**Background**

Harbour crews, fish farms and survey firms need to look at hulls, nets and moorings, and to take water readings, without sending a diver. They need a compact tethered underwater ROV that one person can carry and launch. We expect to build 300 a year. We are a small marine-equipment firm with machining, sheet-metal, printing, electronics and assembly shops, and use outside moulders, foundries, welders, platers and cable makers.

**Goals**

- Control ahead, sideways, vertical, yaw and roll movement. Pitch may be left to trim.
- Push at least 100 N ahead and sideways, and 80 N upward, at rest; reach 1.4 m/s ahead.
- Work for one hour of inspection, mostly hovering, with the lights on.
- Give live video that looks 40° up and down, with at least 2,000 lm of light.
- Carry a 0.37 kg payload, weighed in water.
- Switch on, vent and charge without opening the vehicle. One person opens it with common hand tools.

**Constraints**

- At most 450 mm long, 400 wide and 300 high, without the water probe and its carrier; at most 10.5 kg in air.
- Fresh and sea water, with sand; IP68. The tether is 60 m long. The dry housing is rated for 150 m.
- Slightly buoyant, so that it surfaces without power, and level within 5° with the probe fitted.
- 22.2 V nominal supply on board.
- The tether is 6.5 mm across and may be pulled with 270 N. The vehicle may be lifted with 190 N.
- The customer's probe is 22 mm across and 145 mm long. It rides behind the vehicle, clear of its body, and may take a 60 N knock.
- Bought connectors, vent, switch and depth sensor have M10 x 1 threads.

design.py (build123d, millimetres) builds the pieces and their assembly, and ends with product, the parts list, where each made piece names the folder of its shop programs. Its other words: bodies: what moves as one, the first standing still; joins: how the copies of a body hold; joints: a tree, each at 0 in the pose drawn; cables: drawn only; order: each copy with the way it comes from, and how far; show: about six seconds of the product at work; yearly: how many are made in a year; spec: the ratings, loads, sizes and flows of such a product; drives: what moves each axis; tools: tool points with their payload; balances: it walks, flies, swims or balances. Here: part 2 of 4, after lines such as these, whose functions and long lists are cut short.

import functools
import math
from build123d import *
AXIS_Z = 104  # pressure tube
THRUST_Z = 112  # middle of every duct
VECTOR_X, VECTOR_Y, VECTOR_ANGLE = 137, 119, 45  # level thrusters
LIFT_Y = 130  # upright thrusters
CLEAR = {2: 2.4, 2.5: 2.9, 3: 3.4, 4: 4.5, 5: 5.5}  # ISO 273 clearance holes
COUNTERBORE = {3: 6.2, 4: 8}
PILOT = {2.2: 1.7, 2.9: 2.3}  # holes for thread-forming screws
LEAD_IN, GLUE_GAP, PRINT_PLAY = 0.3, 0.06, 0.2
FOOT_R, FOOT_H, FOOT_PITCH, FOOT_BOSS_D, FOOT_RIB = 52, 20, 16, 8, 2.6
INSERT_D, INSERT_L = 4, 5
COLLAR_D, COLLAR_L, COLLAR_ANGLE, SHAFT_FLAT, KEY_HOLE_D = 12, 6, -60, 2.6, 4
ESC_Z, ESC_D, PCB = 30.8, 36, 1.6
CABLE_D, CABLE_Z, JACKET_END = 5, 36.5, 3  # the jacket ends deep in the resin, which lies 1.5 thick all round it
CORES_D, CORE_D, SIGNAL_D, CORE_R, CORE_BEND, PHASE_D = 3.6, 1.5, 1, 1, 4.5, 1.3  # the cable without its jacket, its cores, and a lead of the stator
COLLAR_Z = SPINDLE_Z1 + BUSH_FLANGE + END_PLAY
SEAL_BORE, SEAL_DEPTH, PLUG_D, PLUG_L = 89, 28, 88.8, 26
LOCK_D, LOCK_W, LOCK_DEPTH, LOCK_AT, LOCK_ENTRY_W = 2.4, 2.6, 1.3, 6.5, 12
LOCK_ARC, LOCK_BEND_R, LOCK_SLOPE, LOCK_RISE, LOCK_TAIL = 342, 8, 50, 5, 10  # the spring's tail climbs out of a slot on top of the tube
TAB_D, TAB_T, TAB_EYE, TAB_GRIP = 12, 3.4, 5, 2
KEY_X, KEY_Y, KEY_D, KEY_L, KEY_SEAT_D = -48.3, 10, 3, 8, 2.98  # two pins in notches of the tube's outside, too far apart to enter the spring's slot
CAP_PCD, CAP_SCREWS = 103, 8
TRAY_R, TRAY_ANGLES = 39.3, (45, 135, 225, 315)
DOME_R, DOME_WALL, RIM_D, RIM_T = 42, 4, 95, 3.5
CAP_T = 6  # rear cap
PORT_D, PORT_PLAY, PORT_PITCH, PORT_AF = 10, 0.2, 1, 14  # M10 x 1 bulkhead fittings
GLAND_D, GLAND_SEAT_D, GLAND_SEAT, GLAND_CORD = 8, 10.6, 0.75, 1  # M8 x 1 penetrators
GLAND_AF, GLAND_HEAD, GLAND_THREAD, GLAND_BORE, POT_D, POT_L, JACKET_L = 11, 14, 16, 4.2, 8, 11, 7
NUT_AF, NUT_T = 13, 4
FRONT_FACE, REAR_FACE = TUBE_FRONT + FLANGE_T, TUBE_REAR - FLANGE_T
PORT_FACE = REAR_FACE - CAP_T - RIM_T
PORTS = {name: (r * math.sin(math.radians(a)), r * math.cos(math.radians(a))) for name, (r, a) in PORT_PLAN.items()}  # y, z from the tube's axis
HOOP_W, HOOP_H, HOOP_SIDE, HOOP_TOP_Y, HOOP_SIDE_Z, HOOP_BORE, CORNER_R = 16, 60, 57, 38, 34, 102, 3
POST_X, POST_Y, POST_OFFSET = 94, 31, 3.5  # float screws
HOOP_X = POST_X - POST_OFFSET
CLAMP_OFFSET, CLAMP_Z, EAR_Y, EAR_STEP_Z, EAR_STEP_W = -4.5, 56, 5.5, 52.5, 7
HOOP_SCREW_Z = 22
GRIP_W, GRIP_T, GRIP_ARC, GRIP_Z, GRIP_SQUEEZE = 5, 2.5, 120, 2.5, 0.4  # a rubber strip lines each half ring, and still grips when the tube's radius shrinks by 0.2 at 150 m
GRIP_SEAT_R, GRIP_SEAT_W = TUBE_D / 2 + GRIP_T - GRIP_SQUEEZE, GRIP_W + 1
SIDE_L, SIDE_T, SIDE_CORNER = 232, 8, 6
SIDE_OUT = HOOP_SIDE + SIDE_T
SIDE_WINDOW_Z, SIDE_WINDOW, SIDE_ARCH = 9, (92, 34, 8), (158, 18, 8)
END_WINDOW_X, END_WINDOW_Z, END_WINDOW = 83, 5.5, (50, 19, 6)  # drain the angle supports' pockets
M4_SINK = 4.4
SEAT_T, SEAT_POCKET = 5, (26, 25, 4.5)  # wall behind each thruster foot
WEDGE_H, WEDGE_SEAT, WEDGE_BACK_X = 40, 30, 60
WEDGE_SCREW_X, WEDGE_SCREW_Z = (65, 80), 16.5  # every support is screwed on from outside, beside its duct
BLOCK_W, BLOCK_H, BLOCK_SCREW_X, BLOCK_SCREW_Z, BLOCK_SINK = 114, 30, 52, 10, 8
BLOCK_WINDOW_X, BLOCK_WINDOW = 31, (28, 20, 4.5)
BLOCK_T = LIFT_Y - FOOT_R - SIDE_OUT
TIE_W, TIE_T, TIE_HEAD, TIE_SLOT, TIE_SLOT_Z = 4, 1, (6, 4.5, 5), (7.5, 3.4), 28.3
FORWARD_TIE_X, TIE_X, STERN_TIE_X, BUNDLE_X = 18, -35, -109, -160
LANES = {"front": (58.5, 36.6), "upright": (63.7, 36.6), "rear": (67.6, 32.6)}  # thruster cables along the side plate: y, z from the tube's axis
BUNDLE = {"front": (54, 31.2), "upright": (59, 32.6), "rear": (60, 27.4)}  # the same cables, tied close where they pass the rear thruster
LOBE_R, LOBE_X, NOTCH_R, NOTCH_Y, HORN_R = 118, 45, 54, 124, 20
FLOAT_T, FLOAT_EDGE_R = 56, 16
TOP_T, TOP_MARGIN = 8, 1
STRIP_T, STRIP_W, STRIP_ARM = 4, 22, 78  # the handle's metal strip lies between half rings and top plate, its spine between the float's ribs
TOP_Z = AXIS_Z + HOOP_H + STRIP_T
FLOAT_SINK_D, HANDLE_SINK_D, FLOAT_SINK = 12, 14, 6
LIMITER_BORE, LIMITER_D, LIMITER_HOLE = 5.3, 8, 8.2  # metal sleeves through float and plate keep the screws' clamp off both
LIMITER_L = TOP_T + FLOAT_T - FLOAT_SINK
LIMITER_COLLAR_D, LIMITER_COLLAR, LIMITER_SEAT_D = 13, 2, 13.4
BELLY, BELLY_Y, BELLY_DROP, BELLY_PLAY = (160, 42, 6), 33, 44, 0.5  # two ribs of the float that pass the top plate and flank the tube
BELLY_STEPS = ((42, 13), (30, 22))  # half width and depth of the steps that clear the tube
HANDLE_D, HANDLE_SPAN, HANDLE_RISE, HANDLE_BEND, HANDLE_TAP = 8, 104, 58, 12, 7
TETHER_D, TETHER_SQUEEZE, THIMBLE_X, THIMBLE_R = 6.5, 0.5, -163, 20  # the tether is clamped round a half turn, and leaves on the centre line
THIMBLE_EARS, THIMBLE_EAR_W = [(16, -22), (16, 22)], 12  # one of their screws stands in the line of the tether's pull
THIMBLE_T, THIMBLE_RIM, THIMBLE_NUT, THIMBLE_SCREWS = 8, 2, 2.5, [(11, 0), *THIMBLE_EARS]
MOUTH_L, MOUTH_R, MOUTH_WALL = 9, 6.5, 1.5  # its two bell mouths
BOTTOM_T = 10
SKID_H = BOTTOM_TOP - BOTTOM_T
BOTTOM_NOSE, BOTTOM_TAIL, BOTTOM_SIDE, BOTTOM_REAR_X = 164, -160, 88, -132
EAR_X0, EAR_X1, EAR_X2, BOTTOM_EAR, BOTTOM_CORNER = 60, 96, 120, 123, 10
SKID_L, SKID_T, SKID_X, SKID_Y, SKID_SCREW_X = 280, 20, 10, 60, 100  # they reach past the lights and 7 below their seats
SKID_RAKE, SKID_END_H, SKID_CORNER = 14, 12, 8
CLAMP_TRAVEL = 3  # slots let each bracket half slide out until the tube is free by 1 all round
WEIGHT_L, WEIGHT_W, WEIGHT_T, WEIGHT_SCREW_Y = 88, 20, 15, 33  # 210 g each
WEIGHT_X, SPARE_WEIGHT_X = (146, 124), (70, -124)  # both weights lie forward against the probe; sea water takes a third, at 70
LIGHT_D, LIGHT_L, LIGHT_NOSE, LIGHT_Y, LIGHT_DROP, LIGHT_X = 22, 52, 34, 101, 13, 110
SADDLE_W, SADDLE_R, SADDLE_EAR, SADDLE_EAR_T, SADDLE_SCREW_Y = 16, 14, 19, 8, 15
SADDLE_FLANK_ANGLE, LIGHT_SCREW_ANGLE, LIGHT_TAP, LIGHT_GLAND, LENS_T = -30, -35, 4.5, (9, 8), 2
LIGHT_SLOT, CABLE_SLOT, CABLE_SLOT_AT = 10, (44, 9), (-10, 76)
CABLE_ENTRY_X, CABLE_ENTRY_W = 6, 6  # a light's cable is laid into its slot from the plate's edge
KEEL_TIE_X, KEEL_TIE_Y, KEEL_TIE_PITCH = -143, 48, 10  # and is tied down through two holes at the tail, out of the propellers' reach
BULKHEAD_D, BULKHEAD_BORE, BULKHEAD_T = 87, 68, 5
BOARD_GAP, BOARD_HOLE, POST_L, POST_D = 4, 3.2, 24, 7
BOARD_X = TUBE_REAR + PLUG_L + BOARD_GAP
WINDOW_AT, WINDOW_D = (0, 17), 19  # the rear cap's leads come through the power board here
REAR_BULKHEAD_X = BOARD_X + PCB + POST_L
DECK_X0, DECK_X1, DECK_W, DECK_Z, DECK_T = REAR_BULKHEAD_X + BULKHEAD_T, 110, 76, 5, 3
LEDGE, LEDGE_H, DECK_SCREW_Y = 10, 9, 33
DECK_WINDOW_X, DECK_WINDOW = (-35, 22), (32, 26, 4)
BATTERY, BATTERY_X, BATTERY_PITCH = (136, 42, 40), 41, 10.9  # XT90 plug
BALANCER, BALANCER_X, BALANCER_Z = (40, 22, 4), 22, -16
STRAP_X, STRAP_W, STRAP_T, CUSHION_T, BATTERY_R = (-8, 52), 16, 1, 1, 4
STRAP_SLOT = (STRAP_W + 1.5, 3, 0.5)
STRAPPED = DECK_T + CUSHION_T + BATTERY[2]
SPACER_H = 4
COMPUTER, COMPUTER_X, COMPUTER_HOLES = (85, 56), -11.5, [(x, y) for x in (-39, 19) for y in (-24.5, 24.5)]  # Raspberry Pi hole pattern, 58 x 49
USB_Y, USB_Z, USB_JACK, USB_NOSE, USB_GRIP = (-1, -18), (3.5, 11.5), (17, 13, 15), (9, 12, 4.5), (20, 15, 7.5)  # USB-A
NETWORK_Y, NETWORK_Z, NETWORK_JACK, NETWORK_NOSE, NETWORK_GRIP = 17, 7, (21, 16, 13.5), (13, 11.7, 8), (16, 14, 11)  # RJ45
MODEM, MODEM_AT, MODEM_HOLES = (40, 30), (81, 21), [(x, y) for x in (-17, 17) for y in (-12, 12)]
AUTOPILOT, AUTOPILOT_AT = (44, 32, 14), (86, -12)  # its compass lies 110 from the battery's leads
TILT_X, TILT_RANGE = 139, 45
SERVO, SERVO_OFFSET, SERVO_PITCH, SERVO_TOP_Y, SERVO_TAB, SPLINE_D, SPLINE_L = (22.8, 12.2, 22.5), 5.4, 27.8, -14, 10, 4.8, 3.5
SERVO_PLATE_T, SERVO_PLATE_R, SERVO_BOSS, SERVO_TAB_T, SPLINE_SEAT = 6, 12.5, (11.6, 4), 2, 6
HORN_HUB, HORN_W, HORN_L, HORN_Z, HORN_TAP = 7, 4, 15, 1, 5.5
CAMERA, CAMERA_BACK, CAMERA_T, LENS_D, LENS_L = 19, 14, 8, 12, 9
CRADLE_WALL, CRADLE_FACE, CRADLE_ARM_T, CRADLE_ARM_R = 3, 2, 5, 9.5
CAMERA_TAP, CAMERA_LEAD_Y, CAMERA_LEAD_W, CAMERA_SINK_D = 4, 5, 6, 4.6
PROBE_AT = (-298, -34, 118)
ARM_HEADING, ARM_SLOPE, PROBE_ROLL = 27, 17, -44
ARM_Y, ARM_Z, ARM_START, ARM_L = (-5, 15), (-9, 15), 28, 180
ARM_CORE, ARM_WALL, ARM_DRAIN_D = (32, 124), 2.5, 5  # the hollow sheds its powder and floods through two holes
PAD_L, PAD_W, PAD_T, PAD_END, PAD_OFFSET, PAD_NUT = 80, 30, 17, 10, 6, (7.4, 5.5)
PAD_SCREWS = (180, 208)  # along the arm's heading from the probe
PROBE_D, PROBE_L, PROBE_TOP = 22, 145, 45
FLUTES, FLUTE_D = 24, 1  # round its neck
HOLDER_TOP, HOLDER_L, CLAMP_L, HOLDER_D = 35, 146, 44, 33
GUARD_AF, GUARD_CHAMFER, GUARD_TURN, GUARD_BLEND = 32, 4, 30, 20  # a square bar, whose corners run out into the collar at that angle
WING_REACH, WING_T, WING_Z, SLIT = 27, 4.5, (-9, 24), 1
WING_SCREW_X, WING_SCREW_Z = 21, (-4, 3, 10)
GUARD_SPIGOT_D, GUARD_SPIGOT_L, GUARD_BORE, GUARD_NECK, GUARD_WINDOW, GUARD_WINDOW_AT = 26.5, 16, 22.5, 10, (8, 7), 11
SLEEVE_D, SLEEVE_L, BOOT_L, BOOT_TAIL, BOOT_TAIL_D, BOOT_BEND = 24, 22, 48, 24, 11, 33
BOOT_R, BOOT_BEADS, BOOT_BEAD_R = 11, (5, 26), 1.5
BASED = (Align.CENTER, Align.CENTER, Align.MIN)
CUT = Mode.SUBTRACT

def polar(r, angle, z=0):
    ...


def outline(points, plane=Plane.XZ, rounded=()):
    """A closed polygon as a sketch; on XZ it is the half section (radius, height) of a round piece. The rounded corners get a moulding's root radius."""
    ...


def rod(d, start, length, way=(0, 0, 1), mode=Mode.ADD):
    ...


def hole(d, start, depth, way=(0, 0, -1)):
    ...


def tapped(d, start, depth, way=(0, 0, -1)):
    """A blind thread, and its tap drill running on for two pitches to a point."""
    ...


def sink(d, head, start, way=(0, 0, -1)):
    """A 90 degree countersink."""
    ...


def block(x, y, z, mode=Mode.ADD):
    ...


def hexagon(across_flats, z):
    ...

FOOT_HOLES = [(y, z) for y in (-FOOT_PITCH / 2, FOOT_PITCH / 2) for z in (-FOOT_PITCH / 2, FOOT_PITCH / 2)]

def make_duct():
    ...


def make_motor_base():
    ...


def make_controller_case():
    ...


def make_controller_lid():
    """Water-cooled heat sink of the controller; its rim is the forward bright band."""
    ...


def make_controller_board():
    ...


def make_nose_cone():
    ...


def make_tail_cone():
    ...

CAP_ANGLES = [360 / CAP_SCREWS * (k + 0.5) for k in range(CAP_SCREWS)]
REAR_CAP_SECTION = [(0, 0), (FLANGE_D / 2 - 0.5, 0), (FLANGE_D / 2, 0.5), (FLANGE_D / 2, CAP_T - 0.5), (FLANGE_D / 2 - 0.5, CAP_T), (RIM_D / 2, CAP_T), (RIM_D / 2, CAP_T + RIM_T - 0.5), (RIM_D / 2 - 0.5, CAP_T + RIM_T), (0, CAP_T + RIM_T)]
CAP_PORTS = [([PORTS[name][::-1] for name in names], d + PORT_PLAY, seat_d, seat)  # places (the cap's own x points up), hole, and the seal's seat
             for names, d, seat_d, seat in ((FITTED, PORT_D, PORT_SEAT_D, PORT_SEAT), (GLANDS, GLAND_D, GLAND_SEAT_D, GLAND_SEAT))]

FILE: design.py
def make_rear_cap():
    with BuildPart() as part:
        revolve(outline(REAR_CAP_SECTION), Axis.Z)
        with Locations(*[polar(CAP_PCD / 2, angle) for angle in CAP_ANGLES]):
            Hole(CLEAR[3] / 2)
        for places, d, seat_d, seat in CAP_PORTS:
            with Locations(*[(x, y, CAP_T + RIM_T) for x, y in places]):
                CounterBoreHole(d / 2, seat_d / 2, seat)
    return part.part


GLAND_RELIEF_D, GLAND_RELIEF = 6.6, (-4.5, -2.5)
GLAND_CORNER_R = GLAND_AF / math.sqrt(3)
GLAND_SECTION = [(GLAND_BORE / 2, -GLAND_THREAD), (GLAND_D / 2 - 0.7, -GLAND_THREAD), (GLAND_D / 2, 0.7 - GLAND_THREAD), (GLAND_D / 2, GLAND_RELIEF[0]), (GLAND_RELIEF_D / 2, GLAND_RELIEF[0]), (GLAND_RELIEF_D / 2, GLAND_RELIEF[1]),
                 (GLAND_D / 2, GLAND_RELIEF[1]), (GLAND_D / 2, 0), (GLAND_CORNER_R + 0.2, 0), (GLAND_CORNER_R + 0.2, GLAND_HEAD - 1.2), (GLAND_CORNER_R - 1, GLAND_HEAD), (POT_D / 2, GLAND_HEAD), (POT_D / 2, GLAND_HEAD - POT_L), (GLAND_BORE / 2, GLAND_HEAD - POT_L)]


def make_penetrator():
    with BuildPart() as part:
        revolve(outline(GLAND_SECTION), Axis.Z)
        extrude(hexagon(GLAND_AF, -GLAND_THREAD), amount=GLAND_THREAD + GLAND_HEAD, mode=Mode.INTERSECT)
    return part.part


def make_potting():
    """The jacket ends in the cup, so that the resin seals round each core as well, and beds the cores in the bore."""
    with BuildPart() as part:
        rod(POT_D - GLUE_GAP, (0, 0, GLAND_HEAD - POT_L), POT_L)
        rod(GLAND_BORE - GLUE_GAP, (0, 0, -GLAND_THREAD), GLAND_THREAD + GLAND_HEAD)
        hole(CORES_D, (0, 0, GLAND_HEAD), GLAND_THREAD + GLAND_HEAD)
        hole(CABLE_D, (0, 0, GLAND_HEAD), JACKET_L)
    return part.part


def bulkhead_nut(d, across_flats):
    with BuildPart() as part:
        extrude(hexagon(across_flats, 0), amount=NUT_T)
        Hole(d / 2)
    return part.part


def make_port_nut():
    return bulkhead_nut(PORT_D, NUT_AF)


def make_penetrator_nut():
    return bulkhead_nut(GLAND_D, GLAND_AF)


def port_fitting(head, steps):
    """A bought M10 x 1 bulkhead fitting: a hexagon, then round steps (diameter, length)."""
    with BuildPart() as part:
        rod(PORT_D, (0, 0, 0), GLAND_THREAD, (0, 0, -1))
        extrude(hexagon(PORT_AF, 0), amount=head)
        z = head
        for d, length in steps:
            rod(d, (0, 0, z), length)
            z += length
    return part.part


TETHER_STEPS = ((12, 9), (15, 14), (10, 6))
TETHER_END = 5 + sum(length for _, length in TETHER_STEPS)


def make_tether_connector():
    return port_fitting(5, TETHER_STEPS)


def make_charging_connector():
    return port_fitting(5, TETHER_STEPS[:2])


def make_vent():
    return port_fitting(10, ((8, 2), (14, 14)))


def make_depth_sensor():
    return port_fitting(8, ((12, 3),))


def make_rotary_switch():
    """Its knob stands on a neck, beyond the charging cap and the vent."""
    return port_fitting(10, ((10, 14), (15, 16)))


def make_locking_spring():
    """A close-wound spring, pushed round the matching grooves of tube and flange, and drawn by the tab on its tail."""
    half_gap = 180 - LOCK_ARC / 2
    with BuildPart() as part:
        with BuildLine() as path:
            ring = CenterArc((0, 0), SEAL_BORE / 2, half_gap, LOCK_ARC)
            out = JernArc(ring @ 1, ring % 1, LOCK_BEND_R, half_gap - LOCK_SLOPE)
            rise = Line(out @ 1, out @ 1 + (out % 1) * LOCK_RISE)
            over = JernArc(rise @ 1, rise % 1, LOCK_BEND_R, LOCK_SLOPE)
            tail = Line(over @ 1, over @ 1 + (over % 1) * (LOCK_TAIL + TAB_GRIP))
        with BuildSketch(Plane(origin=ring @ 0, z_dir=ring % 0)):
            Circle(LOCK_D / 2)
        sweep(path=path.wire())
        with BuildSketch(Plane(origin=tail @ 1 + (tail % 1) * (TAB_D / 2 - TAB_GRIP), z_dir=(1, 0, 0))):
            Circle(TAB_D / 2)
            Circle(TAB_EYE / 2, mode=CUT)
        extrude(amount=TAB_T / 2, both=True)
    return part.part


# ---------------------------------------------------------------- brackets
def hoop_outline():
    """Across the tube: x outward, y up."""
    with BuildSketch() as sketch:
        upper = [(HOOP_SIDE, HOOP_SIDE_Z), (HOOP_TOP_Y, HOOP_H), (0, HOOP_H)]
        Polygon(*upper, *[(x, -y) for x, y in reversed(upper)], align=None)
        fillet(sketch.vertices().filter_by(lambda v: v.X > EAR_Y), CORNER_R)
        Circle(HOOP_BORE / 2, mode=CUT)
    return sketch.sketch


HOOP_TAPS = [(4, (POST_Y, s * HOOP_H, POST_OFFSET), (0, -s, 0), 26) for s in (-1, 1)] + [(4, (HOOP_SIDE, s * HOOP_SCREW_Z, 0), (-1, 0, 0), 16) for s in (-1, 1)]  # through to the bore
CLAMP_TAP = 7.5


def make_half_ring():
    """One ear is drilled and one tapped, so that two of these, one turned over, close round the tube. Their ears meet, which sets the strips' squeeze."""
    with BuildPart() as part:
        extrude(hoop_outline(), amount=HOOP_W / 2, both=True)
        block((EAR_Y, HOOP_SIDE), (EAR_STEP_Z, HOOP_H), (-HOOP_W / 2, EAR_STEP_W - HOOP_W / 2), CUT)
        hole(2 * GRIP_SEAT_R, (0, 0, GRIP_Z + GRIP_SEAT_W / 2), GRIP_SEAT_W)
        for d, start, way, depth in HOOP_TAPS:
            hole(d, start, depth, way)
        hole(CLEAR[3], (0, CLAMP_Z, CLAMP_OFFSET), EAR_Y, (1, 0, 0))
        tapped(3, (0, -CLAMP_Z, CLAMP_OFFSET), CLAMP_TAP, (1, 0, 0))
    return part.part


def make_grip_strip():
    """Stuck into the half ring's flank, so that it leaves the tube with it."""
    with BuildPart() as part:
        with BuildSketch(Plane.XZ.rotated((0, 0, -GRIP_ARC / 2))):
            with Locations((GRIP_SEAT_R - GRIP_T / 2, GRIP_Z)):
                Rectangle(GRIP_T, GRIP_W)
        revolve(axis=Axis.Z, revolution_arc=GRIP_ARC)
    return part.part


THRUST_RISE = THRUST_Z - AXIS_Z
HOOP_HOLES = [(x, y) for x in (-HOOP_X, HOOP_X) for y in (-HOOP_SCREW_Z, HOOP_SCREW_Z)]
BLOCK_SCREWS = [(x, y) for x in (-BLOCK_SCREW_X, BLOCK_SCREW_X) for y in (-BLOCK_SCREW_Z, BLOCK_SCREW_Z)]
BLOCK_TAPS = [(x, THRUST_RISE + y) for x, y in BLOCK_SCREWS]
WEDGE_TAPS = [(s * x, THRUST_RISE + y) for s in (1, -1) for x in WEDGE_SCREW_X for y in (-WEDGE_SCREW_Z, WEDGE_SCREW_Z)]
TIE_SLOTS = [(s * STERN_TIE_X, TIE_SLOT_Z) for s in (1, -1)]  # at both ends, so that one plate fits either side


def side_outline():
    with BuildSketch() as sketch:
        Rectangle(SIDE_L, 2 * HOOP_SIDE_Z)
        with Locations((0, -HOOP_SIDE_Z)):
            RectangleRounded(SIDE_ARCH[0], 2 * SIDE_ARCH[1], SIDE_ARCH[2], mode=CUT)
        fillet(sketch.vertices().filter_by(lambda v: abs(v.Y) > HOOP_SIDE_Z - 1), SIDE_CORNER)
        with Locations((0, SIDE_WINDOW_Z)):
            RectangleRounded(*SIDE_WINDOW, mode=CUT)
        with Locations((END_WINDOW_X, END_WINDOW_Z), (-END_WINDOW_X, END_WINDOW_Z)):
            RectangleRounded(*END_WINDOW, mode=CUT)
    return sketch.sketch


def make_side_plate():
    """z = 0 is the face toward the tube."""
    with BuildPart() as part:
        extrude(side_outline(), amount=SIDE_T)
        with Locations(*[(x, y, SIDE_T) for x, y in HOOP_HOLES]):
            CounterBoreHole(CLEAR[4] / 2, COUNTERBORE[4] / 2, M4_SINK)
        with Locations(*WEDGE_TAPS, *BLOCK_TAPS):
            Hole(3 / 2)
        with BuildSketch():
            with Locations(*TIE_SLOTS):
                SlotOverall(*TIE_SLOT)
        extrude(amount=SIDE_T, mode=CUT)
    return part.part


# The angle support's own frame: z = 0 is the thruster's seat, x runs along the thruster, y is upright.
COS45 = math.cos(math.radians(VECTOR_ANGLE))
FOOT_X, FOOT_Y = VECTOR_X - FOOT_R * COS45, VECTOR_Y - FOOT_R * COS45


def on_wedge(x, y):
    """From the vehicle's plan to the angle support's x and z."""
    return ((x - FOOT_X - y + FOOT_Y) * COS45, (FOOT_X - x + FOOT_Y - y) * COS45)


WEDGE_OUT = FOOT_Y + WEDGE_SEAT / 2 * COS45  # the face under its screws' heads
WEDGE_APEX = on_wedge(WEDGE_BACK_X, SIDE_OUT)
WEDGE_PLAN = [(-WEDGE_SEAT / 2, 0), (WEDGE_SEAT / 2, 0), (WEDGE_SEAT / 2, sum(WEDGE_APEX) - WEDGE_SEAT / 2), WEDGE_APEX, on_wedge(WEDGE_BACK_X, WEDGE_OUT)]
WEDGE_SCREWS = [(on_wedge(x, WEDGE_OUT)[0], y, on_wedge(x, WEDGE_OUT)[1]) for x in WEDGE_SCREW_X for y in (-WEDGE_SCREW_Z, WEDGE_SCREW_Z)]
WEDGE_SCREW_WAY, WEDGE_T = (COS45, 0, COS45), WEDGE_OUT - SIDE_OUT


def seat_pocket():
    with BuildSketch(Plane.XY.offset(SEAT_T)) as sketch:
        RectangleRounded(*SEAT_POCKET)
    return sketch.sketch


def make_angle_support():
    with BuildPart() as part:
        extrude(outline(WEDGE_PLAN), amount=WEDGE_H / 2, both=True)
        extrude(seat_pocket(), amount=WEDGE_APEX[1], mode=CUT)
        for x, y in FOOT_HOLES:
            hole(CLEAR[3], (x, y, SEAT_T), SEAT_T)
        for start in WEDGE_SCREWS:
            hole(CLEAR[3], start, WEDGE_T, WEDGE_SCREW_WAY)
    return part.part


def block_outline():
    with BuildSketch() as sketch:
        RectangleRounded(BLOCK_W, BLOCK_H, CORNER_R)
        with Locations((BLOCK_WINDOW_X, 0), (-BLOCK_WINDOW_X, 0)):
            RectangleRounded(*BLOCK_WINDOW, mode=CUT)
    return sketch.sketch


def make_straight_support():
    with BuildPart() as part:
        extrude(block_outline(), amount=BLOCK_T)
        extrude(seat_pocket(), amount=BLOCK_T, mode=CUT)
        for x, y in FOOT_HOLES:
            hole(CLEAR[3], (x, y, SEAT_T), SEAT_T)
        for x, y in BLOCK_SCREWS:
            hole(CLEAR[3], (x, y, BLOCK_T), BLOCK_T)
            hole(COUNTERBORE[3], (x, y, 0), BLOCK_SINK, (0, 0, 1))
    return part.part


def cable_tie(cables, bar_z=None):
    """A band drawn tight round the cables, and round the side plate down to bar_z; own frame: y outward, z from the tube's axis."""
    round_bar = [(y, bar_z + CABLE_D / 2) for y in (SIDE_OUT - CABLE_D / 2, HOOP_SIDE + CABLE_D / 2)] if bar_z else []
    head_y, head_z = max(cables)
    with BuildPart() as part:
        with BuildSketch(Plane.YZ) as held:
            Polygon(*reversed([*cables, *round_bar]), align=None)
            offset(amount=CABLE_D / 2)
            if bar_z:
                with Locations((HOOP_SIDE, bar_z)):
                    Rectangle(SIDE_T, HOOP_SIDE_Z - bar_z, align=Align.MIN)
        with BuildSketch(Plane.YZ):
            add(held.sketch_local)
            offset(amount=TIE_T)
        extrude(amount=TIE_W / 2, both=True)
        with Locations((0, head_y + CABLE_D / 2 + TIE_HEAD[1] / 2 + TIE_T / 2, head_z)):
            Box(*TIE_HEAD)
        extrude(held.sketch, amount=TIE_W, both=True, mode=CUT)
    return part.part


TIE_BAR_Z = SIDE_WINDOW_Z + SIDE_WINDOW[1] / 2


def make_forward_tie():
    return cable_tie([LANES["front"]], TIE_BAR_Z)


def make_cable_tie():
    return cable_tie([LANES["front"], LANES["upright"]], TIE_BAR_Z)


def make_stern_tie():
    return cable_tie(list(LANES.values()), TIE_SLOT_Z + TIE_SLOT[1] / 2)


def make_bundle_tie():
    return cable_tie(list(BUNDLE.values()))


def make_keel_tie():
    """Drawn tight round a light's cable and the web between two holes of the bottom plate, whose top is z = 0."""
    web = KEEL_TIE_PITCH / 2 - TIE_T
    with BuildPart() as part:
        with BuildSketch(Plane.YZ) as held:
            with BuildLine():
                Polyline((-CABLE_D / 2, CABLE_D / 2), (-web, 0), (-web, -BOTTOM_T), (web, -BOTTOM_T), (web, 0), (CABLE_D / 2, CABLE_D / 2))
                CenterArc((0, CABLE_D / 2), CABLE_D / 2, 0, 180)
            make_face()
        with BuildSketch(Plane.YZ):
            add(held.sketch_local)
            offset(amount=TIE_T)
        extrude(amount=TIE_W / 2, both=True)
        with Locations((0, 0, CABLE_D + TIE_T / 2)):
            Box(*TIE_HEAD, align=BASED)
        extrude(held.sketch, amount=TIE_W, both=True, mode=CUT)
    return part.part


# ---------------------------------------------------------------- float, handle and plates
POSTS = [(x, y) for x in (-POST_X, POST_X) for y in (-POST_Y, POST_Y)]
HANDLE_LEGS = [(-HANDLE_SPAN / 2, 0), (HANDLE_SPAN / 2, 0)]
PAD_HOLES = [tuple(Vector(PROBE_AT) + polar(s, ARM_HEADING) + polar(PAD_OFFSET, ARM_HEADING + 90))[:2] for s in PAD_SCREWS]
PAD_SINK_D = 9
THIMBLE_HOLES = [(THIMBLE_X + x, y - THIMBLE_R) for x, y in THIMBLE_SCREWS]


def float_outline(margin=0):
    """Two round lobes, notched at the waist for the upright thrusters."""
    with BuildSketch() as sketch:
        with Locations((LOBE_X, 0), (-LOBE_X, 0)):
            Circle(LOBE_R + margin)
        with Locations((0, NOTCH_Y), (0, -NOTCH_Y)):
            Circle(NOTCH_R - margin, mode=CUT)
        fillet(sketch.vertices().filter_by(lambda v: abs(v.Y) > NOTCH_Y - NOTCH_R + 10 and abs(v.X) > 1), HORN_R + margin)
    return sketch.sketch


def belly_outline(play=0):
    with BuildSketch() as sketch:
        with Locations((0, BELLY_Y), (0, -BELLY_Y)):
            RectangleRounded(BELLY[0] + 2 * play, BELLY[1] + 2 * play, BELLY[2] + play)
    return sketch.sketch


def make_float():
    """Cross-linked PVC buoyancy foam of 160 kg/m3, filled and painted. It crushes at about 3 MPa; the 60 m tether takes it to 0.6."""
    with BuildPart() as part:
        extrude(float_outline(), amount=FLOAT_T)
        fillet(part.edges().group_by(Axis.Z)[-1], FLOAT_EDGE_R)
        extrude(belly_outline(), amount=-BELLY_DROP)
        for y, depth in BELLY_STEPS:
            block((-BELLY[0], BELLY[0]), (-y, y), (-BELLY_DROP, depth - BELLY_DROP), CUT)
        with Locations(*[(x, y, FLOAT_T) for x, y in POSTS]):
            CounterBoreHole(LIMITER_HOLE / 2, FLOAT_SINK_D / 2, FLOAT_SINK)
        with Locations(*[(x, y, FLOAT_T) for x, y in HANDLE_LEGS]):
            CounterBoreHole(LIMITER_HOLE / 2, HANDLE_SINK_D / 2, FLOAT_SINK)
    return part.part


def make_top_plate():
    with BuildPart() as part:
        extrude(float_outline(TOP_MARGIN), amount=TOP_T)
        extrude(belly_outline(BELLY_PLAY), amount=TOP_T, mode=CUT)
        with Locations(*PAD_HOLES, *THIMBLE_HOLES):
            Hole(CLEAR[4] / 2)
        with Locations(*[(x, y, TOP_T) for x, y in POSTS + HANDLE_LEGS]):
            CounterBoreHole(LIMITER_HOLE / 2, LIMITER_SEAT_D / 2, LIMITER_COLLAR)
        for x, y in PAD_HOLES + THIMBLE_HOLES:
            sink(CLEAR[4], PAD_SINK_D, (x, y, TOP_T))
    return part.part


def make_thimble_half():
    """Two of these, one turned over, squeeze the tether in their groove and pass its pull to the top plate. They meet on z = 0."""
    groove_r = (TETHER_D - TETHER_SQUEEZE) / 2
    with BuildPart() as part:
        with BuildSketch() as plan:
            Circle(THIMBLE_R + THIMBLE_RIM)
            split(bisect_by=Plane.YZ)
            Rectangle(MOUTH_L, 2 * (THIMBLE_R + MOUTH_R + MOUTH_WALL), align=(Align.MAX, Align.CENTER))
            fillet(plan.vertices().filter_by(lambda v: v.X < -1 and abs(v.Y) > THIMBLE_R + MOUTH_R), MOUTH_WALL - LEAD_IN)
            for x, y in THIMBLE_EARS:
                with Locations((x / 2, y)):
                    SlotCenterToCenter(x, THIMBLE_EAR_W)
        extrude(amount=THIMBLE_T)
        fillet(part.edges().filter_by(Axis.Z).filter_by(lambda e: 1 < abs(e.center().Y) < THIMBLE_R), THIMBLE_RIM)
        with BuildSketch(Plane.YZ):
            with Locations((-THIMBLE_R, 0)):
                Circle(groove_r)
        revolve(axis=Axis.Z, revolution_arc=180, mode=CUT)
        for y in (-THIMBLE_R, THIMBLE_R):
            with BuildSketch(Plane.XZ.offset(-y)):
                with BuildLine():
                    TangentArc((0, -groove_r), (-MOUTH_L, -MOUTH_R), tangent=(-1, 0))
                    Polyline((-MOUTH_L, -MOUTH_R), (-MOUTH_L, 0), (0, 0), (0, -groove_r))
                make_face()
            revolve(axis=Axis((0, y, 0), (1, 0, 0)), mode=CUT)
        for x, y in THIMBLE_SCREWS:
            hole(CLEAR[4], (x, y, THIMBLE_T), THIMBLE_T)
            extrude(Pos(x, y) * hexagon(PAD_NUT[0], THIMBLE_T), amount=-THIMBLE_NUT, mode=CUT)
    return part.part


LIMITER_SECTION = [(LIMITER_BORE / 2, 0), (LIMITER_D / 2 - 0.1, 0), (LIMITER_D / 2, 0.1), (LIMITER_D / 2, TOP_T - LIMITER_COLLAR), (LIMITER_COLLAR_D / 2, TOP_T - LIMITER_COLLAR), (LIMITER_COLLAR_D / 2, TOP_T), (LIMITER_D / 2, TOP_T),
                   (LIMITER_D / 2, LIMITER_L - 0.2), (LIMITER_D / 2 - 0.2, LIMITER_L), (LIMITER_BORE / 2, LIMITER_L)]

def make_float_sleeve():
    """Takes a screw's clamp from metal to metal; its collar holds the top plate down."""
    with BuildPart() as part:
        revolve(outline(LIMITER_SECTION), Axis.Z)
    return part.part


def make_lifting_strip():
    """The float screws clamp its two arms to the half rings, so that the handle's pull goes from metal to metal."""
    with BuildPart() as part:
        with BuildSketch() as plan:
            Rectangle(2 * POST_X, STRIP_W)
            with Locations((POST_X, 0), (-POST_X, 0)):
                RectangleRounded(HOOP_W, STRIP_ARM, CORNER_R)
            fillet(plan.vertices().filter_by(lambda v: abs(v.Y) < STRIP_W), CORNER_R)
            with Locations(*POSTS):
                Circle(CLEAR[4] / 2, mode=CUT)
            with Locations(*HANDLE_LEGS):
                Circle(CLEAR[5] / 2, mode=CUT)
        extrude(amount=STRIP_T)
    return part.part


def make_handle():
    with BuildPart() as part:
        with BuildLine(Plane.XZ):
            FilletPolyline((-HANDLE_SPAN / 2, 0), (-HANDLE_SPAN / 2, HANDLE_RISE), (HANDLE_SPAN / 2, HANDLE_RISE), (HANDLE_SPAN / 2, 0), radius=HANDLE_BEND)
        with BuildSketch():
            with Locations(HANDLE_LEGS[0]):
                Circle(HANDLE_D / 2)
        sweep()
        for x, y in HANDLE_LEGS:
            tapped(5, (x, y, 0), HANDLE_TAP, (0, 0, 1))
    return part.part


SKID_SCREWS = [(SKID_X + x, y) for x in (-SKID_SCREW_X, SKID_SCREW_X) for y in (-SKID_Y, SKID_Y)]
WEIGHT_SCREWS = [(x, y) for x in WEIGHT_X for y in (-WEIGHT_SCREW_Y, WEIGHT_SCREW_Y)]
SPARE_WEIGHT_SCREWS = [(x, y) for x in SPARE_WEIGHT_X for y in (-WEIGHT_SCREW_Y, WEIGHT_SCREW_Y)]
SADDLE_SCREWS = [(LIGHT_X, s * LIGHT_Y + y) for s in (1, -1) for y in (-SADDLE_SCREW_Y, SADDLE_SCREW_Y)]
CABLE_SLOTS = [(CABLE_SLOT_AT[0], s * CABLE_SLOT_AT[1]) for s in (1, -1)]
KEEL_TIES = [(KEEL_TIE_X, s * KEEL_TIE_Y) for s in (1, -1)]
KEEL_TIE_HOLES = [(x, y + s * KEEL_TIE_PITCH / 2) for x, y in KEEL_TIES for s in (1, -1)]
CLAMP_SLOTS, CLAMP_SLOT = [(x, y + math.copysign(CLAMP_TRAVEL / 2, y)) for x, y in POSTS], (CLEAR[4] + CLAMP_TRAVEL, CLEAR[4], 90)


def bottom_outline():
    port = [(EAR_X2, BOTTOM_EAR), (EAR_X1, BOTTOM_EAR), (EAR_X0, BOTTOM_SIDE), (BOTTOM_REAR_X, BOTTOM_SIDE)]
    starboard = [(x, -y) for x, y in port]
    with BuildSketch() as sketch:
        with BuildLine():
            Polyline(*port)
            ThreePointArc(port[-1], (BOTTOM_TAIL, 0), starboard[-1])
            Polyline(*starboard)
            ThreePointArc(starboard[0], (BOTTOM_NOSE, 0), port[0])
        make_face()
        fillet(sketch.vertices(), BOTTOM_CORNER)
    return sketch.sketch


def make_bottom_plate():
    with BuildPart() as part:
        extrude(bottom_outline(), amount=BOTTOM_T)
        with Locations(*SKID_SCREWS, *KEEL_TIE_HOLES):
            Hole(CLEAR[4] / 2)
        with Locations(*WEIGHT_SCREWS, *SPARE_WEIGHT_SCREWS):
            Hole(4 / 2)
        for x, y in SKID_SCREWS:
            hole(COUNTERBORE[4], (x, y, BOTTOM_T), M4_SINK)
        with BuildSketch():
            with Locations(*SADDLE_SCREWS):
                SlotOverall(LIGHT_SLOT, CLEAR[3])
            with Locations(*CABLE_SLOTS):
                SlotOverall(*CABLE_SLOT)
            with Locations((CABLE_ENTRY_X, BOTTOM_SIDE), (CABLE_ENTRY_X, -BOTTOM_SIDE)):
                Rectangle(CABLE_ENTRY_W, 2 * (BOTTOM_SIDE - CABLE_SLOT_AT[1]))
            with Locations(*CLAMP_SLOTS):
                SlotOverall(*CLAMP_SLOT)
        extrude(amount=BOTTOM_T, mode=CUT)
    return part.part


SKID_TAP = 16


def skid_outline():
    with BuildSketch() as sketch:
        Polygon((SKID_L / 2, SKID_H), (-SKID_L / 2, SKID_H), (-SKID_L / 2, SKID_H - SKID_END_H), (SKID_RAKE - SKID_L / 2, 0), (SKID_L / 2 - SKID_RAKE, 0), (SKID_L / 2, SKID_H - SKID_END_H), align=None)
        fillet(sketch.vertices().filter_by(lambda v: v.Y < SKID_H - 1), SKID_CORNER)
    return sketch.sketch


def make_skid():
    with BuildPart() as part:
        extrude(skid_outline(), amount=SKID_T)
        for x in (-SKID_SCREW_X, SKID_SCREW_X):
            tapped(4, (x, SKID_H, SKID_T / 2), SKID_TAP, (0, -1, 0))
    return part.part


def make_weight():
    with BuildPart() as part:
        Box(WEIGHT_W, WEIGHT_L, WEIGHT_T, align=BASED)
        with Locations((0, WEIGHT_SCREW_Y), (0, -WEIGHT_SCREW_Y)):
            Hole(CLEAR[4] / 2)
    return part.part


SADDLE_BORE = LIGHT_D + 0.2


def saddle_outline():
    """Across the light: x sideways, y up."""
    flank = polar(SADDLE_R, SADDLE_FLANK_ANGLE)
    ear = [(flank.X, flank.Y), (SADDLE_EAR, LIGHT_DROP - SADDLE_EAR_T), (SADDLE_EAR, LIGHT_DROP)]
    with BuildSketch() as sketch:
        with BuildLine():
            Polyline(*ear, *[(-x, y) for x, y in reversed(ear)])
            ThreePointArc((-flank.X, flank.Y), (0, -SADDLE_R), ear[0])
        make_face()
    return sketch.sketch


SADDLE_TAP = 7


def make_light_seat():
    with BuildPart() as part:
        extrude(saddle_outline(), amount=SADDLE_W / 2, both=True)
        Hole(SADDLE_BORE / 2)
        chamfer(part.edges().filter_by(GeomType.CIRCLE).filter_by(lambda e: e.is_closed), LEAD_IN)
        for x in (-SADDLE_SCREW_Y, SADDLE_SCREW_Y):
            tapped(3, (x, LIGHT_DROP, 0), SADDLE_TAP, (0, -1, 0))
        hole(CLEAR[3], polar(SADDLE_R, LIGHT_SCREW_ANGLE), 5, polar(-1, LIGHT_SCREW_ANGLE))
    return part.part


def make_light():
    with BuildPart() as part:
        rod(LIGHT_D, (0, 0, LIGHT_NOSE - LIGHT_L), LIGHT_L)
        hole(LIGHT_D - 3, (0, 0, LIGHT_NOSE), LENS_T)
        rod(LIGHT_GLAND[0], (0, 0, LIGHT_NOSE - LIGHT_L), LIGHT_GLAND[1], (0, 0, -1))
        hole(3, (LIGHT_D / 2, 0, 0), LIGHT_TAP, (-1, 0, 0))
    return part.part


def make_light_lens():
    with BuildPart() as part:
        rod(LIGHT_D - 3, (0, 0, LIGHT_NOSE - LENS_T), LENS_T)
        rod(LIGHT_D, (0, 0, LIGHT_NOSE), LENS_T)
        chamfer(part.edges().sort_by(Axis.Z)[-1], 1)
    return part.part


# ---------------------------------------------------------------- tray (own frames: the vehicle's, raised to the tube's axis)
DECK_SCREWS = [(x, y) for x in (DECK_X0 + LEDGE / 2, DECK_X1 - LEDGE / 2) for y in (-DECK_SCREW_Y, DECK_SCREW_Y)]
BOARD_SCREWS = [(COMPUTER_X + x, y) for x, y in COMPUTER_HOLES] + [(MODEM_AT[0] + x, MODEM_AT[1] + y) for x, y in MODEM_HOLES]
TRAY_HOLES = [(polar(TRAY_R, a).X, polar(TRAY_R, a).Y) for a in TRAY_ANGLES]
SERVO_SEAT_Y = SERVO_TOP_Y + SERVO_TAB
SERVO_SCREW_X = [TILT_X - SERVO_OFFSET + s * SERVO_PITCH / 2 for s in (-1, 1)]


def deck_outline():
    with BuildSketch() as sketch:
        with Locations(((DECK_X0 + DECK_X1) / 2, 0)):
            RectangleRounded(DECK_X1 - DECK_X0, DECK_W, 2)
        with Locations(*[(x, s * (BATTERY[1] / 2 + 1)) for x in STRAP_X for s in (-1, 1)]):
            RectangleRounded(*STRAP_SLOT, mode=CUT)
        with Locations(*[(x, 0) for x in DECK_WINDOW_X]):
            RectangleRounded(*DECK_WINDOW, mode=CUT)
        with Locations(*DECK_SCREWS):
            Circle(CLEAR[3] / 2, mode=CUT)
    return sketch.sketch


def make_deck():
    with BuildPart() as part:
        extrude(deck_outline(), amount=DECK_T)
        with Locations(*BOARD_SCREWS):
            Hole(2.5 / 2)
    return part.part


def bulkhead(x, ledge_x):
    """A ring that centres the tray in the tube, with two ledges for the deck."""
    with BuildPart() as part:
        rod(BULKHEAD_D, (x, 0, 0), BULKHEAD_T, (1, 0, 0))
        chamfer(part.edges().filter_by(GeomType.CIRCLE), 0.8)
        hole(BULKHEAD_BORE, (x, 0, 0), BULKHEAD_T, (1, 0, 0))
        for y in (-DECK_SCREW_Y, DECK_SCREW_Y):
            block((min(x, ledge_x - LEDGE / 2), max(x + BULKHEAD_T, ledge_x + LEDGE / 2)), (y - LEDGE / 2, y + LEDGE / 2), (DECK_Z - LEDGE_H, DECK_Z))
            hole(PILOT[2.9], (ledge_x, y, DECK_Z), LEDGE_H)
    return part.part


def make_rear_bulkhead():
    with BuildPart() as part:
        add(bulkhead(REAR_BULKHEAD_X, DECK_SCREWS[0][0]))
        for y, z in TRAY_HOLES:
            rod(POST_D, (REAR_BULKHEAD_X, y, z), POST_L, (-1, 0, 0))
            hole(CLEAR[3], (DECK_X0, y, z), BULKHEAD_T + POST_L, (-1, 0, 0))
    return part.part


def make_front_bulkhead():
    """Carries the tilt servo on a plate that reaches into the dome."""
    with BuildPart() as part:
        add(bulkhead(DECK_X1, DECK_SCREWS[-1][0]))
        block((DECK_X1, DECK_X1 + BULKHEAD_T), (SERVO_SEAT_Y, SERVO_SEAT_Y + SERVO_PLATE_T), (-BULKHEAD_BORE / 2 - 2, BULKHEAD_BORE / 2 + 2))
        with BuildSketch(Plane.XZ.offset(-SERVO_SEAT_Y)):
            with Locations(((DECK_X1 + TILT_X) / 2, 0)):
                Rectangle(TILT_X - DECK_X1, 2 * SERVO_PLATE_R)
            with Locations((TILT_X, 0)):
                Circle(SERVO_PLATE_R)
            with Locations((TILT_X - SERVO_OFFSET, 0)):
                Rectangle(SERVO[0] + 2 * PRINT_PLAY, SERVO[1] + 2 * PRINT_PLAY, mode=CUT)
            with Locations(*[(x, 0) for x in SERVO_SCREW_X]):
                Circle(PILOT[2.2] / 2, mode=CUT)
        extrude(amount=-SERVO_PLATE_T)
    return part.part


def power_outline():
    with BuildSketch() as sketch:
        Circle(BULKHEAD_D / 2)
        with Locations(*TRAY_HOLES):
            Circle(BOARD_HOLE / 2, mode=CUT)
        with Locations(WINDOW_AT):
            Circle(WINDOW_D / 2, mode=CUT)
    return sketch.sketch


def make_power_board():
    with BuildPart() as part:
        extrude(power_outline(), amount=PCB)
    return part.part


def make_battery():
    with BuildPart() as part:
        Box(*BATTERY)
        fillet(part.edges().filter_by(Axis.X), BATTERY_R)
    return part.part


def make_cell_balancer():
    with BuildPart() as part:
        Box(*BALANCER, align=BASED)
        fillet(part.edges().filter_by(Axis.Z), 2)
    return part.part


def make_battery_pad():
    with BuildPart() as part:
        Box(*BATTERY[:2], CUSHION_T, align=BASED)
    return part.part


def make_strap():
    with BuildPart() as part:
        with BuildSketch(Plane.YZ):
            Rectangle(BATTERY[1] + 2 * STRAP_T, STRAPPED + 2 * STRAP_T)
            Rectangle(BATTERY[1], STRAPPED, mode=CUT)
        extrude(amount=STRAP_W / 2, both=True)
        low = part.edges().filter_by(Axis.X).filter_by(lambda e: e.center().Z < 0)
        fillet(low.filter_by(lambda e: abs(e.center().Y) < BATTERY[1] / 2 + 0.1), BATTERY_R)
        fillet(part.edges().filter_by(Axis.X).group_by(Axis.Z)[0], BATTERY_R + STRAP_T)
    return part.part


def module(size, holes, parts):
    """A bought board with its tallest parts as blocks (x, y, length, width, height)."""
    with BuildPart() as part:
        with BuildSketch():
            RectangleRounded(*size, 3)
            with Locations(*holes):
                Circle(2.7 / 2, mode=CUT)
        extrude(amount=PCB)
        for x, y, length, width, height in parts:
            with Locations((x, y, PCB)):
                Box(length, width, height, align=BASED)
    return part.part


def make_computer():
    edge = COMPUTER[0] / 2
    jacks = [(edge - size[0] / 2, y, *size) for y, size in ((NETWORK_Y, NETWORK_JACK), *[(y, USB_JACK) for y in USB_Y])]
    with BuildPart() as part:
        add(module(COMPUTER, COMPUTER_HOLES, [*jacks, (-10, 24.5, 51, 5, 8.5), (-13, 4, 15, 15, 7), (-31, -24, 9, 7, 3.2)]))
        for y, z, nose in ((NETWORK_Y, NETWORK_Z, NETWORK_NOSE), *[(y, z, USB_NOSE) for y in USB_Y for z in USB_Z]):
            with Locations((edge - nose[0] / 2, y, PCB + z)):
                Box(*nose, mode=CUT)
    return part.part


def plug(nose, grip):
    """The moulded end of a lead; x = 0 is the mouth of its jack."""
    with BuildPart() as part:
        with Locations((grip[0] / 2, 0, 0)):
            Box(*grip)
        fillet(part.edges().filter_by(Axis.X), 1.5)
        with Locations((-nose[0] / 2, 0, 0)):
            Box(*nose)
    return part.part


def make_usb_plug():
    return plug(USB_NOSE, USB_GRIP)


def make_network_plug():
    return plug(NETWORK_NOSE, NETWORK_GRIP)


def make_modem():
    return module(MODEM, MODEM_HOLES, [(-7, 0, 14, 22, 5), (9, -5, 10, 8, 7), (9, 6, 10, 8, 7)])


def make_autopilot():
    with BuildPart() as part:
        Box(*AUTOPILOT, align=BASED)
        fillet(part.edges().filter_by(Axis.Z), 4)
        chamfer(part.edges().group_by(Axis.Z)[-1], 1.5)
    return part.part


def make_servo():
    """Micro servo case; z = 0 is the top of its gear boss."""
    with BuildPart() as part:
        with Locations((-SERVO_OFFSET, 0, -SERVO_BOSS[1] - SERVO[2])):
            Box(*SERVO, align=BASED)
        with Locations((-SERVO_OFFSET, 0, -SERVO_TAB)):
            Box(SERVO_PITCH + 4.4, SERVO[1], SERVO_TAB_T, align=BASED)
        rod(SERVO_BOSS[0], (0, 0, 0), SERVO_BOSS[1], (0, 0, -1))
        hole(SPLINE_D + 0.1, (0, 0, 0), SPLINE_SEAT)
        for s in (-1, 1):
            hole(2.3, (s * SERVO_PITCH / 2 - SERVO_OFFSET, 0, SERVO_TAB_T - SERVO_TAB), SERVO_TAB_T)
    return part.part


def horn_outline(plane, play=0):
    with BuildSketch(plane) as sketch:
        Circle(HORN_HUB / 2 + play)
        SlotOverall(HORN_L + 2 * play, HORN_W + 2 * play, rotation=90)
    return sketch.sketch


def make_servo_output():
    """The splined shaft with its two-armed horn."""
    with BuildPart() as part:
        rod(SPLINE_D, (0, 0, SPLINE_L), SPLINE_L + SPLINE_SEAT - 0.1, (0, 0, -1))
        extrude(horn_outline(Plane.XY.offset(HORN_Z)), amount=SPLINE_L - HORN_Z)
        hole(2, (0, 0, SPLINE_L), HORN_TAP)
    return part.part


CRADLE_ARM_Y = SERVO_TOP_Y - 0.5
CRADLE_HALF = CAMERA / 2 + CRADLE_WALL
CAMERA_SCREW_X = CAMERA_BACK + CAMERA_T / 2


def make_camera_cradle():
    """Own frame: the tilt axis is y."""
    with BuildPart() as part:
        block((CAMERA_BACK, CAMERA_BACK + CAMERA_T + CRADLE_FACE), (CRADLE_ARM_Y - CRADLE_ARM_T, CRADLE_HALF), (-CRADLE_HALF, CRADLE_HALF))
        with BuildSketch(Plane.XZ.offset(-CRADLE_ARM_Y)):
            Circle(CRADLE_ARM_R)
            Rectangle(CAMERA_BACK + 1, 2 * CRADLE_ARM_R, align=(Align.MIN, Align.CENTER))
        extrude(amount=CRADLE_ARM_T)
        room = CAMERA / 2 + PRINT_PLAY
        block((CAMERA_BACK, CAMERA_BACK + CAMERA_T), (-room, room), (-room, room), CUT)
        block((CAMERA_BACK, CAMERA_BACK + CAMERA_T - 1), (CAMERA_LEAD_Y - CAMERA_LEAD_W / 2, CAMERA_LEAD_Y + CAMERA_LEAD_W / 2), (-CRADLE_HALF, 0), CUT)
        hole(LENS_D + 1, (CAMERA_BACK, 0, 0), CAMERA_T + CRADLE_FACE, (1, 0, 0))
        hole(CLEAR[2], (CAMERA_SCREW_X, -CRADLE_HALF, 0), 2 * CRADLE_HALF, (0, 1, 0))
        hole(CAMERA_SINK_D, (CAMERA_SCREW_X, -CRADLE_HALF, 0), CRADLE_HALF, (0, -1, 0))
        extrude(horn_outline(Plane.XZ.offset(-SERVO_TOP_Y), PRINT_PLAY), amount=SPLINE_L, mode=CUT)
        hole(CLEAR[2], (0, SERVO_TOP_Y, 0), 10, (0, -1, 0))
    return part.part


def make_camera():
    with BuildPart() as part:
        block((CAMERA_BACK, CAMERA_BACK + CAMERA_T), (-CAMERA / 2, CAMERA / 2), (-CAMERA / 2, CAMERA / 2))
        rod(LENS_D, (CAMERA_BACK + CAMERA_T, 0, 0), LENS_L, (1, 0, 0))
        chamfer(part.edges().sort_by(Axis.X)[-1], 1.5)
        for s in (-1, 1):
            hole(2, (CAMERA_SCREW_X, s * CAMERA / 2, 0), CAMERA_TAP, (0, -s, 0))
    return part.part


# ---------------------------------------------------------------- outrigger
OUTRIGGER = Pos(*PROBE_AT) * Rot(Z=ARM_HEADING) * Rot(Y=-ARM_SLOPE) * Rot(X=PROBE_ROLL)
WING_OUT, COLLAR_FOOT = SLIT / 2 + WING_T, HOLDER_TOP - CLAMP_L


def make_probe_holder():
    """A hollow square guard with bevelled corners round the probe's sensing end; its spigot is clamped in the arm's collar."""
    with BuildPart() as part:
        rod(GUARD_SPIGOT_D, (0, 0, COLLAR_FOOT), GUARD_SPIGOT_L)
        chamfer(part.edges().sort_by(Axis.Z)[-1], 0.6)
        with BuildSketch(Plane.XY.offset(COLLAR_FOOT)) as section:
            Rectangle(GUARD_AF, GUARD_AF, rotation=GUARD_TURN)
            chamfer(section.vertices(), GUARD_CHAMFER)
        extrude(amount=CLAMP_L - HOLDER_L)
        revolve(outline([(HOLDER_D / 2, COLLAR_FOOT), (HOLDER_D, COLLAR_FOOT), (HOLDER_D, COLLAR_FOOT - HOLDER_D / 2 / math.tan(math.radians(GUARD_BLEND)))]), Axis.Z, mode=CUT)
        hole(GUARD_BORE, (0, 0, HOLDER_TOP), HOLDER_L)
        with BuildSketch(Plane.XY.offset(COLLAR_FOOT - GUARD_NECK)):
            add(section.sketch_local)
            offset(amount=-ARM_WALL, kind=Kind.INTERSECTION)
        extrude(amount=-HOLDER_L, mode=CUT)
        with Locations(Plane(origin=(0, 0, HOLDER_TOP - HOLDER_L + GUARD_WINDOW_AT), x_dir=(0, 0, 1), z_dir=polar(1, GUARD_TURN + 90))):
            Box(*GUARD_WINDOW, 2 * GUARD_AF, mode=CUT)
    return part.part


def make_outrigger_arm():
    """A slit collar that grips probe and guard, a hollow bar, and a pad whose pockets keep the nuts from turning."""
    with BuildPart() as part:
        block((0, ARM_L), ARM_Y, ARM_Z)
        chamfer(part.edges().filter_by(Axis.X), 1)
        block((0, ARM_START), (ARM_Y[0], 0), ARM_Z, CUT)
        with BuildSketch(Plane.YZ.offset(ARM_CORE[0])):
            with Locations((sum(ARM_Y) / 2, sum(ARM_Z) / 2)):
                RectangleRounded(*[high - low - 2 * ARM_WALL for low, high in (ARM_Y, ARM_Z)], ARM_WALL)
        extrude(amount=ARM_CORE[1] - ARM_CORE[0], mode=CUT)
        hole(ARM_DRAIN_D, (ARM_CORE[0] + ARM_DRAIN_D, ARM_Y[1], sum(ARM_Z) / 2), ARM_WALL, (0, -1, 0))
        hole(ARM_DRAIN_D, (ARM_CORE[1] - ARM_DRAIN_D, sum(ARM_Y) / 2, ARM_Z[1]), ARM_WALL)
        rod(HOLDER_D, (0, 0, HOLDER_TOP), CLAMP_L, (0, 0, -1))
        block((0, WING_REACH), (-WING_OUT, WING_OUT), WING_Z)
        hole(PROBE_D + 0.1, (0, 0, HOLDER_TOP), CLAMP_L)
        hole(GUARD_SPIGOT_D + 0.1, (0, 0, COLLAR_FOOT), GUARD_SPIGOT_L + 0.5, (0, 0, 1))
        sink(PROBE_D, PROBE_D + 1.5, (0, 0, HOLDER_TOP))
        block((0, ARM_START), (-SLIT / 2, SLIT / 2), (COLLAR_FOOT, HOLDER_TOP), CUT)
        for z in WING_SCREW_Z:
            hole(CLEAR[3], (WING_SCREW_X, -WING_OUT, z), WING_OUT + ARM_Y[1], (0, 1, 0))
        under_plate = OUTRIGGER.inverse() * Pos(*PAD_HOLES[-1], TOP_Z) * Rot(Z=ARM_HEADING)
        with BuildSketch(under_plate):
            with Locations((PAD_END - PAD_L / 2, 0)):
                SlotOverall(PAD_L, PAD_W)
        extrude(amount=-PAD_T)
        with Locations(under_plate):
            block((-2 * PAD_L, PAD_W), (-PAD_W, PAD_W), (0, PAD_W), CUT)
            for s in PAD_SCREWS:
                hole(CLEAR[4], (s - PAD_SCREWS[-1], 0, 0), PAD_T)
        for s in PAD_SCREWS:
            extrude(under_plate * Pos(X=s - PAD_SCREWS[-1]) * hexagon(PAD_NUT[0], -PAD_T), amount=PAD_NUT[1], mode=CUT)
    return part.part


def make_probe():
    with BuildPart() as part:
        rod(PROBE_D, (0, 0, PROBE_TOP), PROBE_L, (0, 0, -1))
        chamfer(part.edges().filter_by(GeomType.CIRCLE), LEAD_IN)
        with BuildSketch(Plane.XY.offset(PROBE_TOP)):
            with PolarLocations(PROBE_D / 2, FLUTES):
                Circle(FLUTE_D / 2)
        extrude(amount=HOLDER_TOP - PROBE_TOP, mode=CUT)
    return part.part


def make_probe_sleeve():
    with BuildPart() as part:
        rod(SLEEVE_D, (0, 0, PROBE_TOP), SLEEVE_L)
        chamfer(part.edges().filter_by(GeomType.CIRCLE), 1)
    return part.part


BOOT_Z = PROBE_TOP + SLEEVE_L
BOOT_WAY = Vector(math.sin(math.radians(BOOT_BEND)), 0, math.cos(math.radians(BOOT_BEND)))
BOOT_KNEE = Vector(0, 0, BOOT_Z + BOOT_L)


def make_probe_boot():
    with BuildPart() as part:
        revolve(outline([(0, BOOT_Z), (10.5, BOOT_Z), (BOOT_R, BOOT_Z + 2), (BOOT_R, BOOT_Z + 28), (8.5, BOOT_Z + 33), (7, BOOT_Z + BOOT_L), (5, BOOT_Z + BOOT_L + 3), (0, BOOT_Z + BOOT_L + 3)]), Axis.Z)
        with Locations(*[(0, 0, BOOT_Z + z) for z in BOOT_BEADS]):
            Torus(BOOT_R - 1, BOOT_BEAD_R)
        rod(BOOT_TAIL_D - 2, BOOT_KNEE, BOOT_TAIL, BOOT_WAY)
        for start, length in ((0, 11), (13, 3.5), (18.5, 5.5)):
            rod(BOOT_TAIL_D + 1 - start / 12, BOOT_KNEE + BOOT_WAY * start, length, BOOT_WAY)
    return part.part


# ---------------------------------------------------------------- standard parts
@functools.cache
def cap_screw(d, length):
    """ISO 4762."""
    head, key = {2: (3.8, 1.5), 2.5: (4.5, 2), 3: (5.5, 2.5), 4: (7, 3), 5: (8.5, 4)}[d]
    with BuildPart() as part:
        revolve(outline([(0, -length), (0.38 * d, -length), (d / 2, 0.12 * d - length), (d / 2, 0), (head / 2, 0), (head / 2, 0.9 * d), (head / 2 - 0.1 * d, d), (0, d)]), Axis.Z)
        extrude(hexagon(key, d), amount=-0.55 * d, mode=CUT)
    return part.part


@functools.cache
def countersunk_screw(d, length):
    """ISO 10642."""
    with BuildPart() as part:
        revolve(outline([(0, -length), (0.4 * d, -length), (d / 2, 0.1 * d - length), (d / 2, -0.62 * d), (1.12 * d, 0), (0, 0)]), Axis.Z)
        extrude(hexagon({2.5: 1.5, 4: 2.5}[d], 0), amount=-0.44 * d, mode=CUT)
    return part.part


@functools.cache
def tapping_screw(d, length):
    head, high = 1.9 * d, 0.83 * d
    with BuildPart() as part:
        revolve(outline([(0, -length), (0.1 * d, -length), (d / 2, 0.8 * d - length), (d / 2, 0), (head / 2, 0), (head / 2, 0.58 * high), (0.33 * head, high), (0, high)]), Axis.Z)
        with BuildSketch(Plane.XY.offset(high)):
            Rectangle(d, 0.22 * d)
            Rectangle(0.22 * d, d)
        extrude(amount=-0.5 * high, mode=CUT)
    return part.part


@functools.cache
def sleeve(bore, outside, length):
    """Washers and spacers."""
    with BuildPart() as part:
        rod(outside, (0, 0, 0), length)
        Hole(bore / 2)
    return part.part


@functools.cache
def lock_nut(d):
    """ISO 10511."""
    flats, high = {3: (5.5, 4), 4: (7, 5)}[d]
    with BuildPart() as part:
        extrude(hexagon(flats, 0), amount=0.8 * d)
        rod(0.95 * flats, (0, 0, 0), high)
        Hole(d / 2)
    return part.part


@functools.cache
def o_ring(bore, cord):
    with BuildPart() as part:
        Torus((bore + cord) / 2, cord / 2)
    return part.part


def make_insert():
    with BuildPart() as part:
        rod(INSERT_D, (0, 0, 0), INSERT_L, (0, 0, -1))
        Hole(3 / 2)
    return part.part


def make_set_screw():
    with BuildPart() as part:
        revolve(outline([(0, -3), (1.15, -3), (1.5, -2.65), (1.5, 0), (0, 0)]), Axis.Z)
        extrude(hexagon(1.5, 0), amount=-1.2, mode=CUT)
    return part.part


def make_key_pin():
    with BuildPart() as part:
        rod(KEY_D, (0, 0, 0), KEY_L)
        chamfer(part.edges().filter_by(GeomType.CIRCLE), 0.3)
    return part.part


# ---------------------------------------------------------------- places
UP, DOWN, FORE, AFT, PORT, STARBOARD = (0, 0, 1), (0, 0, -1), (1, 0, 0), (-1, 0, 0), (0, 1, 0), (0, -1, 0)


def at(point, z_dir=UP, x_dir=None):
    return Plane(origin=point, z_dir=z_dir, x_dir=x_dir).location


def point(place, *xyz):
    return (place * Pos(*xyz)).position


def way(place, *xyz):
    return point(place, *xyz) - place.position


CORNERS = ((1, -1), (1, 1), (-1, -1), (-1, 1))  # thrusters 1 to 4: front right, front left, rear right, rear left
THRUSTERS = [at((sx * VECTOR_X, sy * VECTOR_Y, THRUST_Z), (-sx, sy, 0), (-sx, -sy, 0)) for sx, sy in CORNERS] + [at((0, sy * LIFT_Y, THRUST_Z), UP, (0, -sy, 0)) for sy in (-1, 1)]
CCW, CW = (1, 2, 5), (3, 4, 6)
SEATS = [t * at((FOOT_R, 0, 0), FORE, DOWN) for t in THRUSTERS[:4]] + [t * at((FOOT_R, 0, 0), FORE, PORT) for t in THRUSTERS[4:]]
COLLAR = Rot(Z=COLLAR_ANGLE) * Pos(Z=COLLAR_Z + COLLAR_L / 2)
SIDES = [at((0, sy * HOOP_SIDE, AXIS_Z), (0, sy, 0), (-sy, 0, 0)) for sy in (-1, 1)]
HOOPS = [at((sx * HOOP_X, 0, AXIS_Z), (sx, 0, 0), (0, sy, 0)) for sy in (-1, 1) for sx in (1, -1)]
FRONT, REAR = at((FRONT_FACE, 0, AXIS_Z), FORE, UP), at((REAR_FACE, 0, AXIS_Z), AFT, UP)
ENDS = (FRONT, REAR)
PORT_AT = {name: at((PORT_FACE, y, AXIS_Z + z), AFT, UP) for name, (y, z) in PORTS.items()}
THIMBLE = Pos(THIMBLE_X, -THIMBLE_R, TOP_Z - THIMBLE_T)
TRAY = Pos(Z=AXIS_Z)
TILT = Pos(TILT_X, 0, AXIS_Z)
SERVO_AT = at((TILT_X, SERVO_TOP_Y, AXIS_Z), STARBOARD, FORE)
POWER_AT = at((BOARD_X, 0, AXIS_Z), FORE, PORT)
DECK_TOP = AXIS_Z + DECK_Z + DECK_T
BOARD_FACE, BOARD_TOP = BOARD_X + PCB, DECK_Z + DECK_T + SPACER_H + PCB
SADDLES = [at((LIGHT_X, sy * LIGHT_Y, SKID_H - LIGHT_DROP), (sy, 0, 0), (0, sy, 0)) for sy in (1, -1)]
LIGHTS = [at(s.position, FORE, way(s, *polar(1, LIGHT_SCREW_ANGLE))) for s in SADDLES]

if __name__ == "__main__":
    duct, base, case, lid, esc, nose, tail = make_duct(), make_motor_base(), make_controller_case(), make_controller_lid(), make_controller_board(), make_nose_cone(), make_tail_cone()
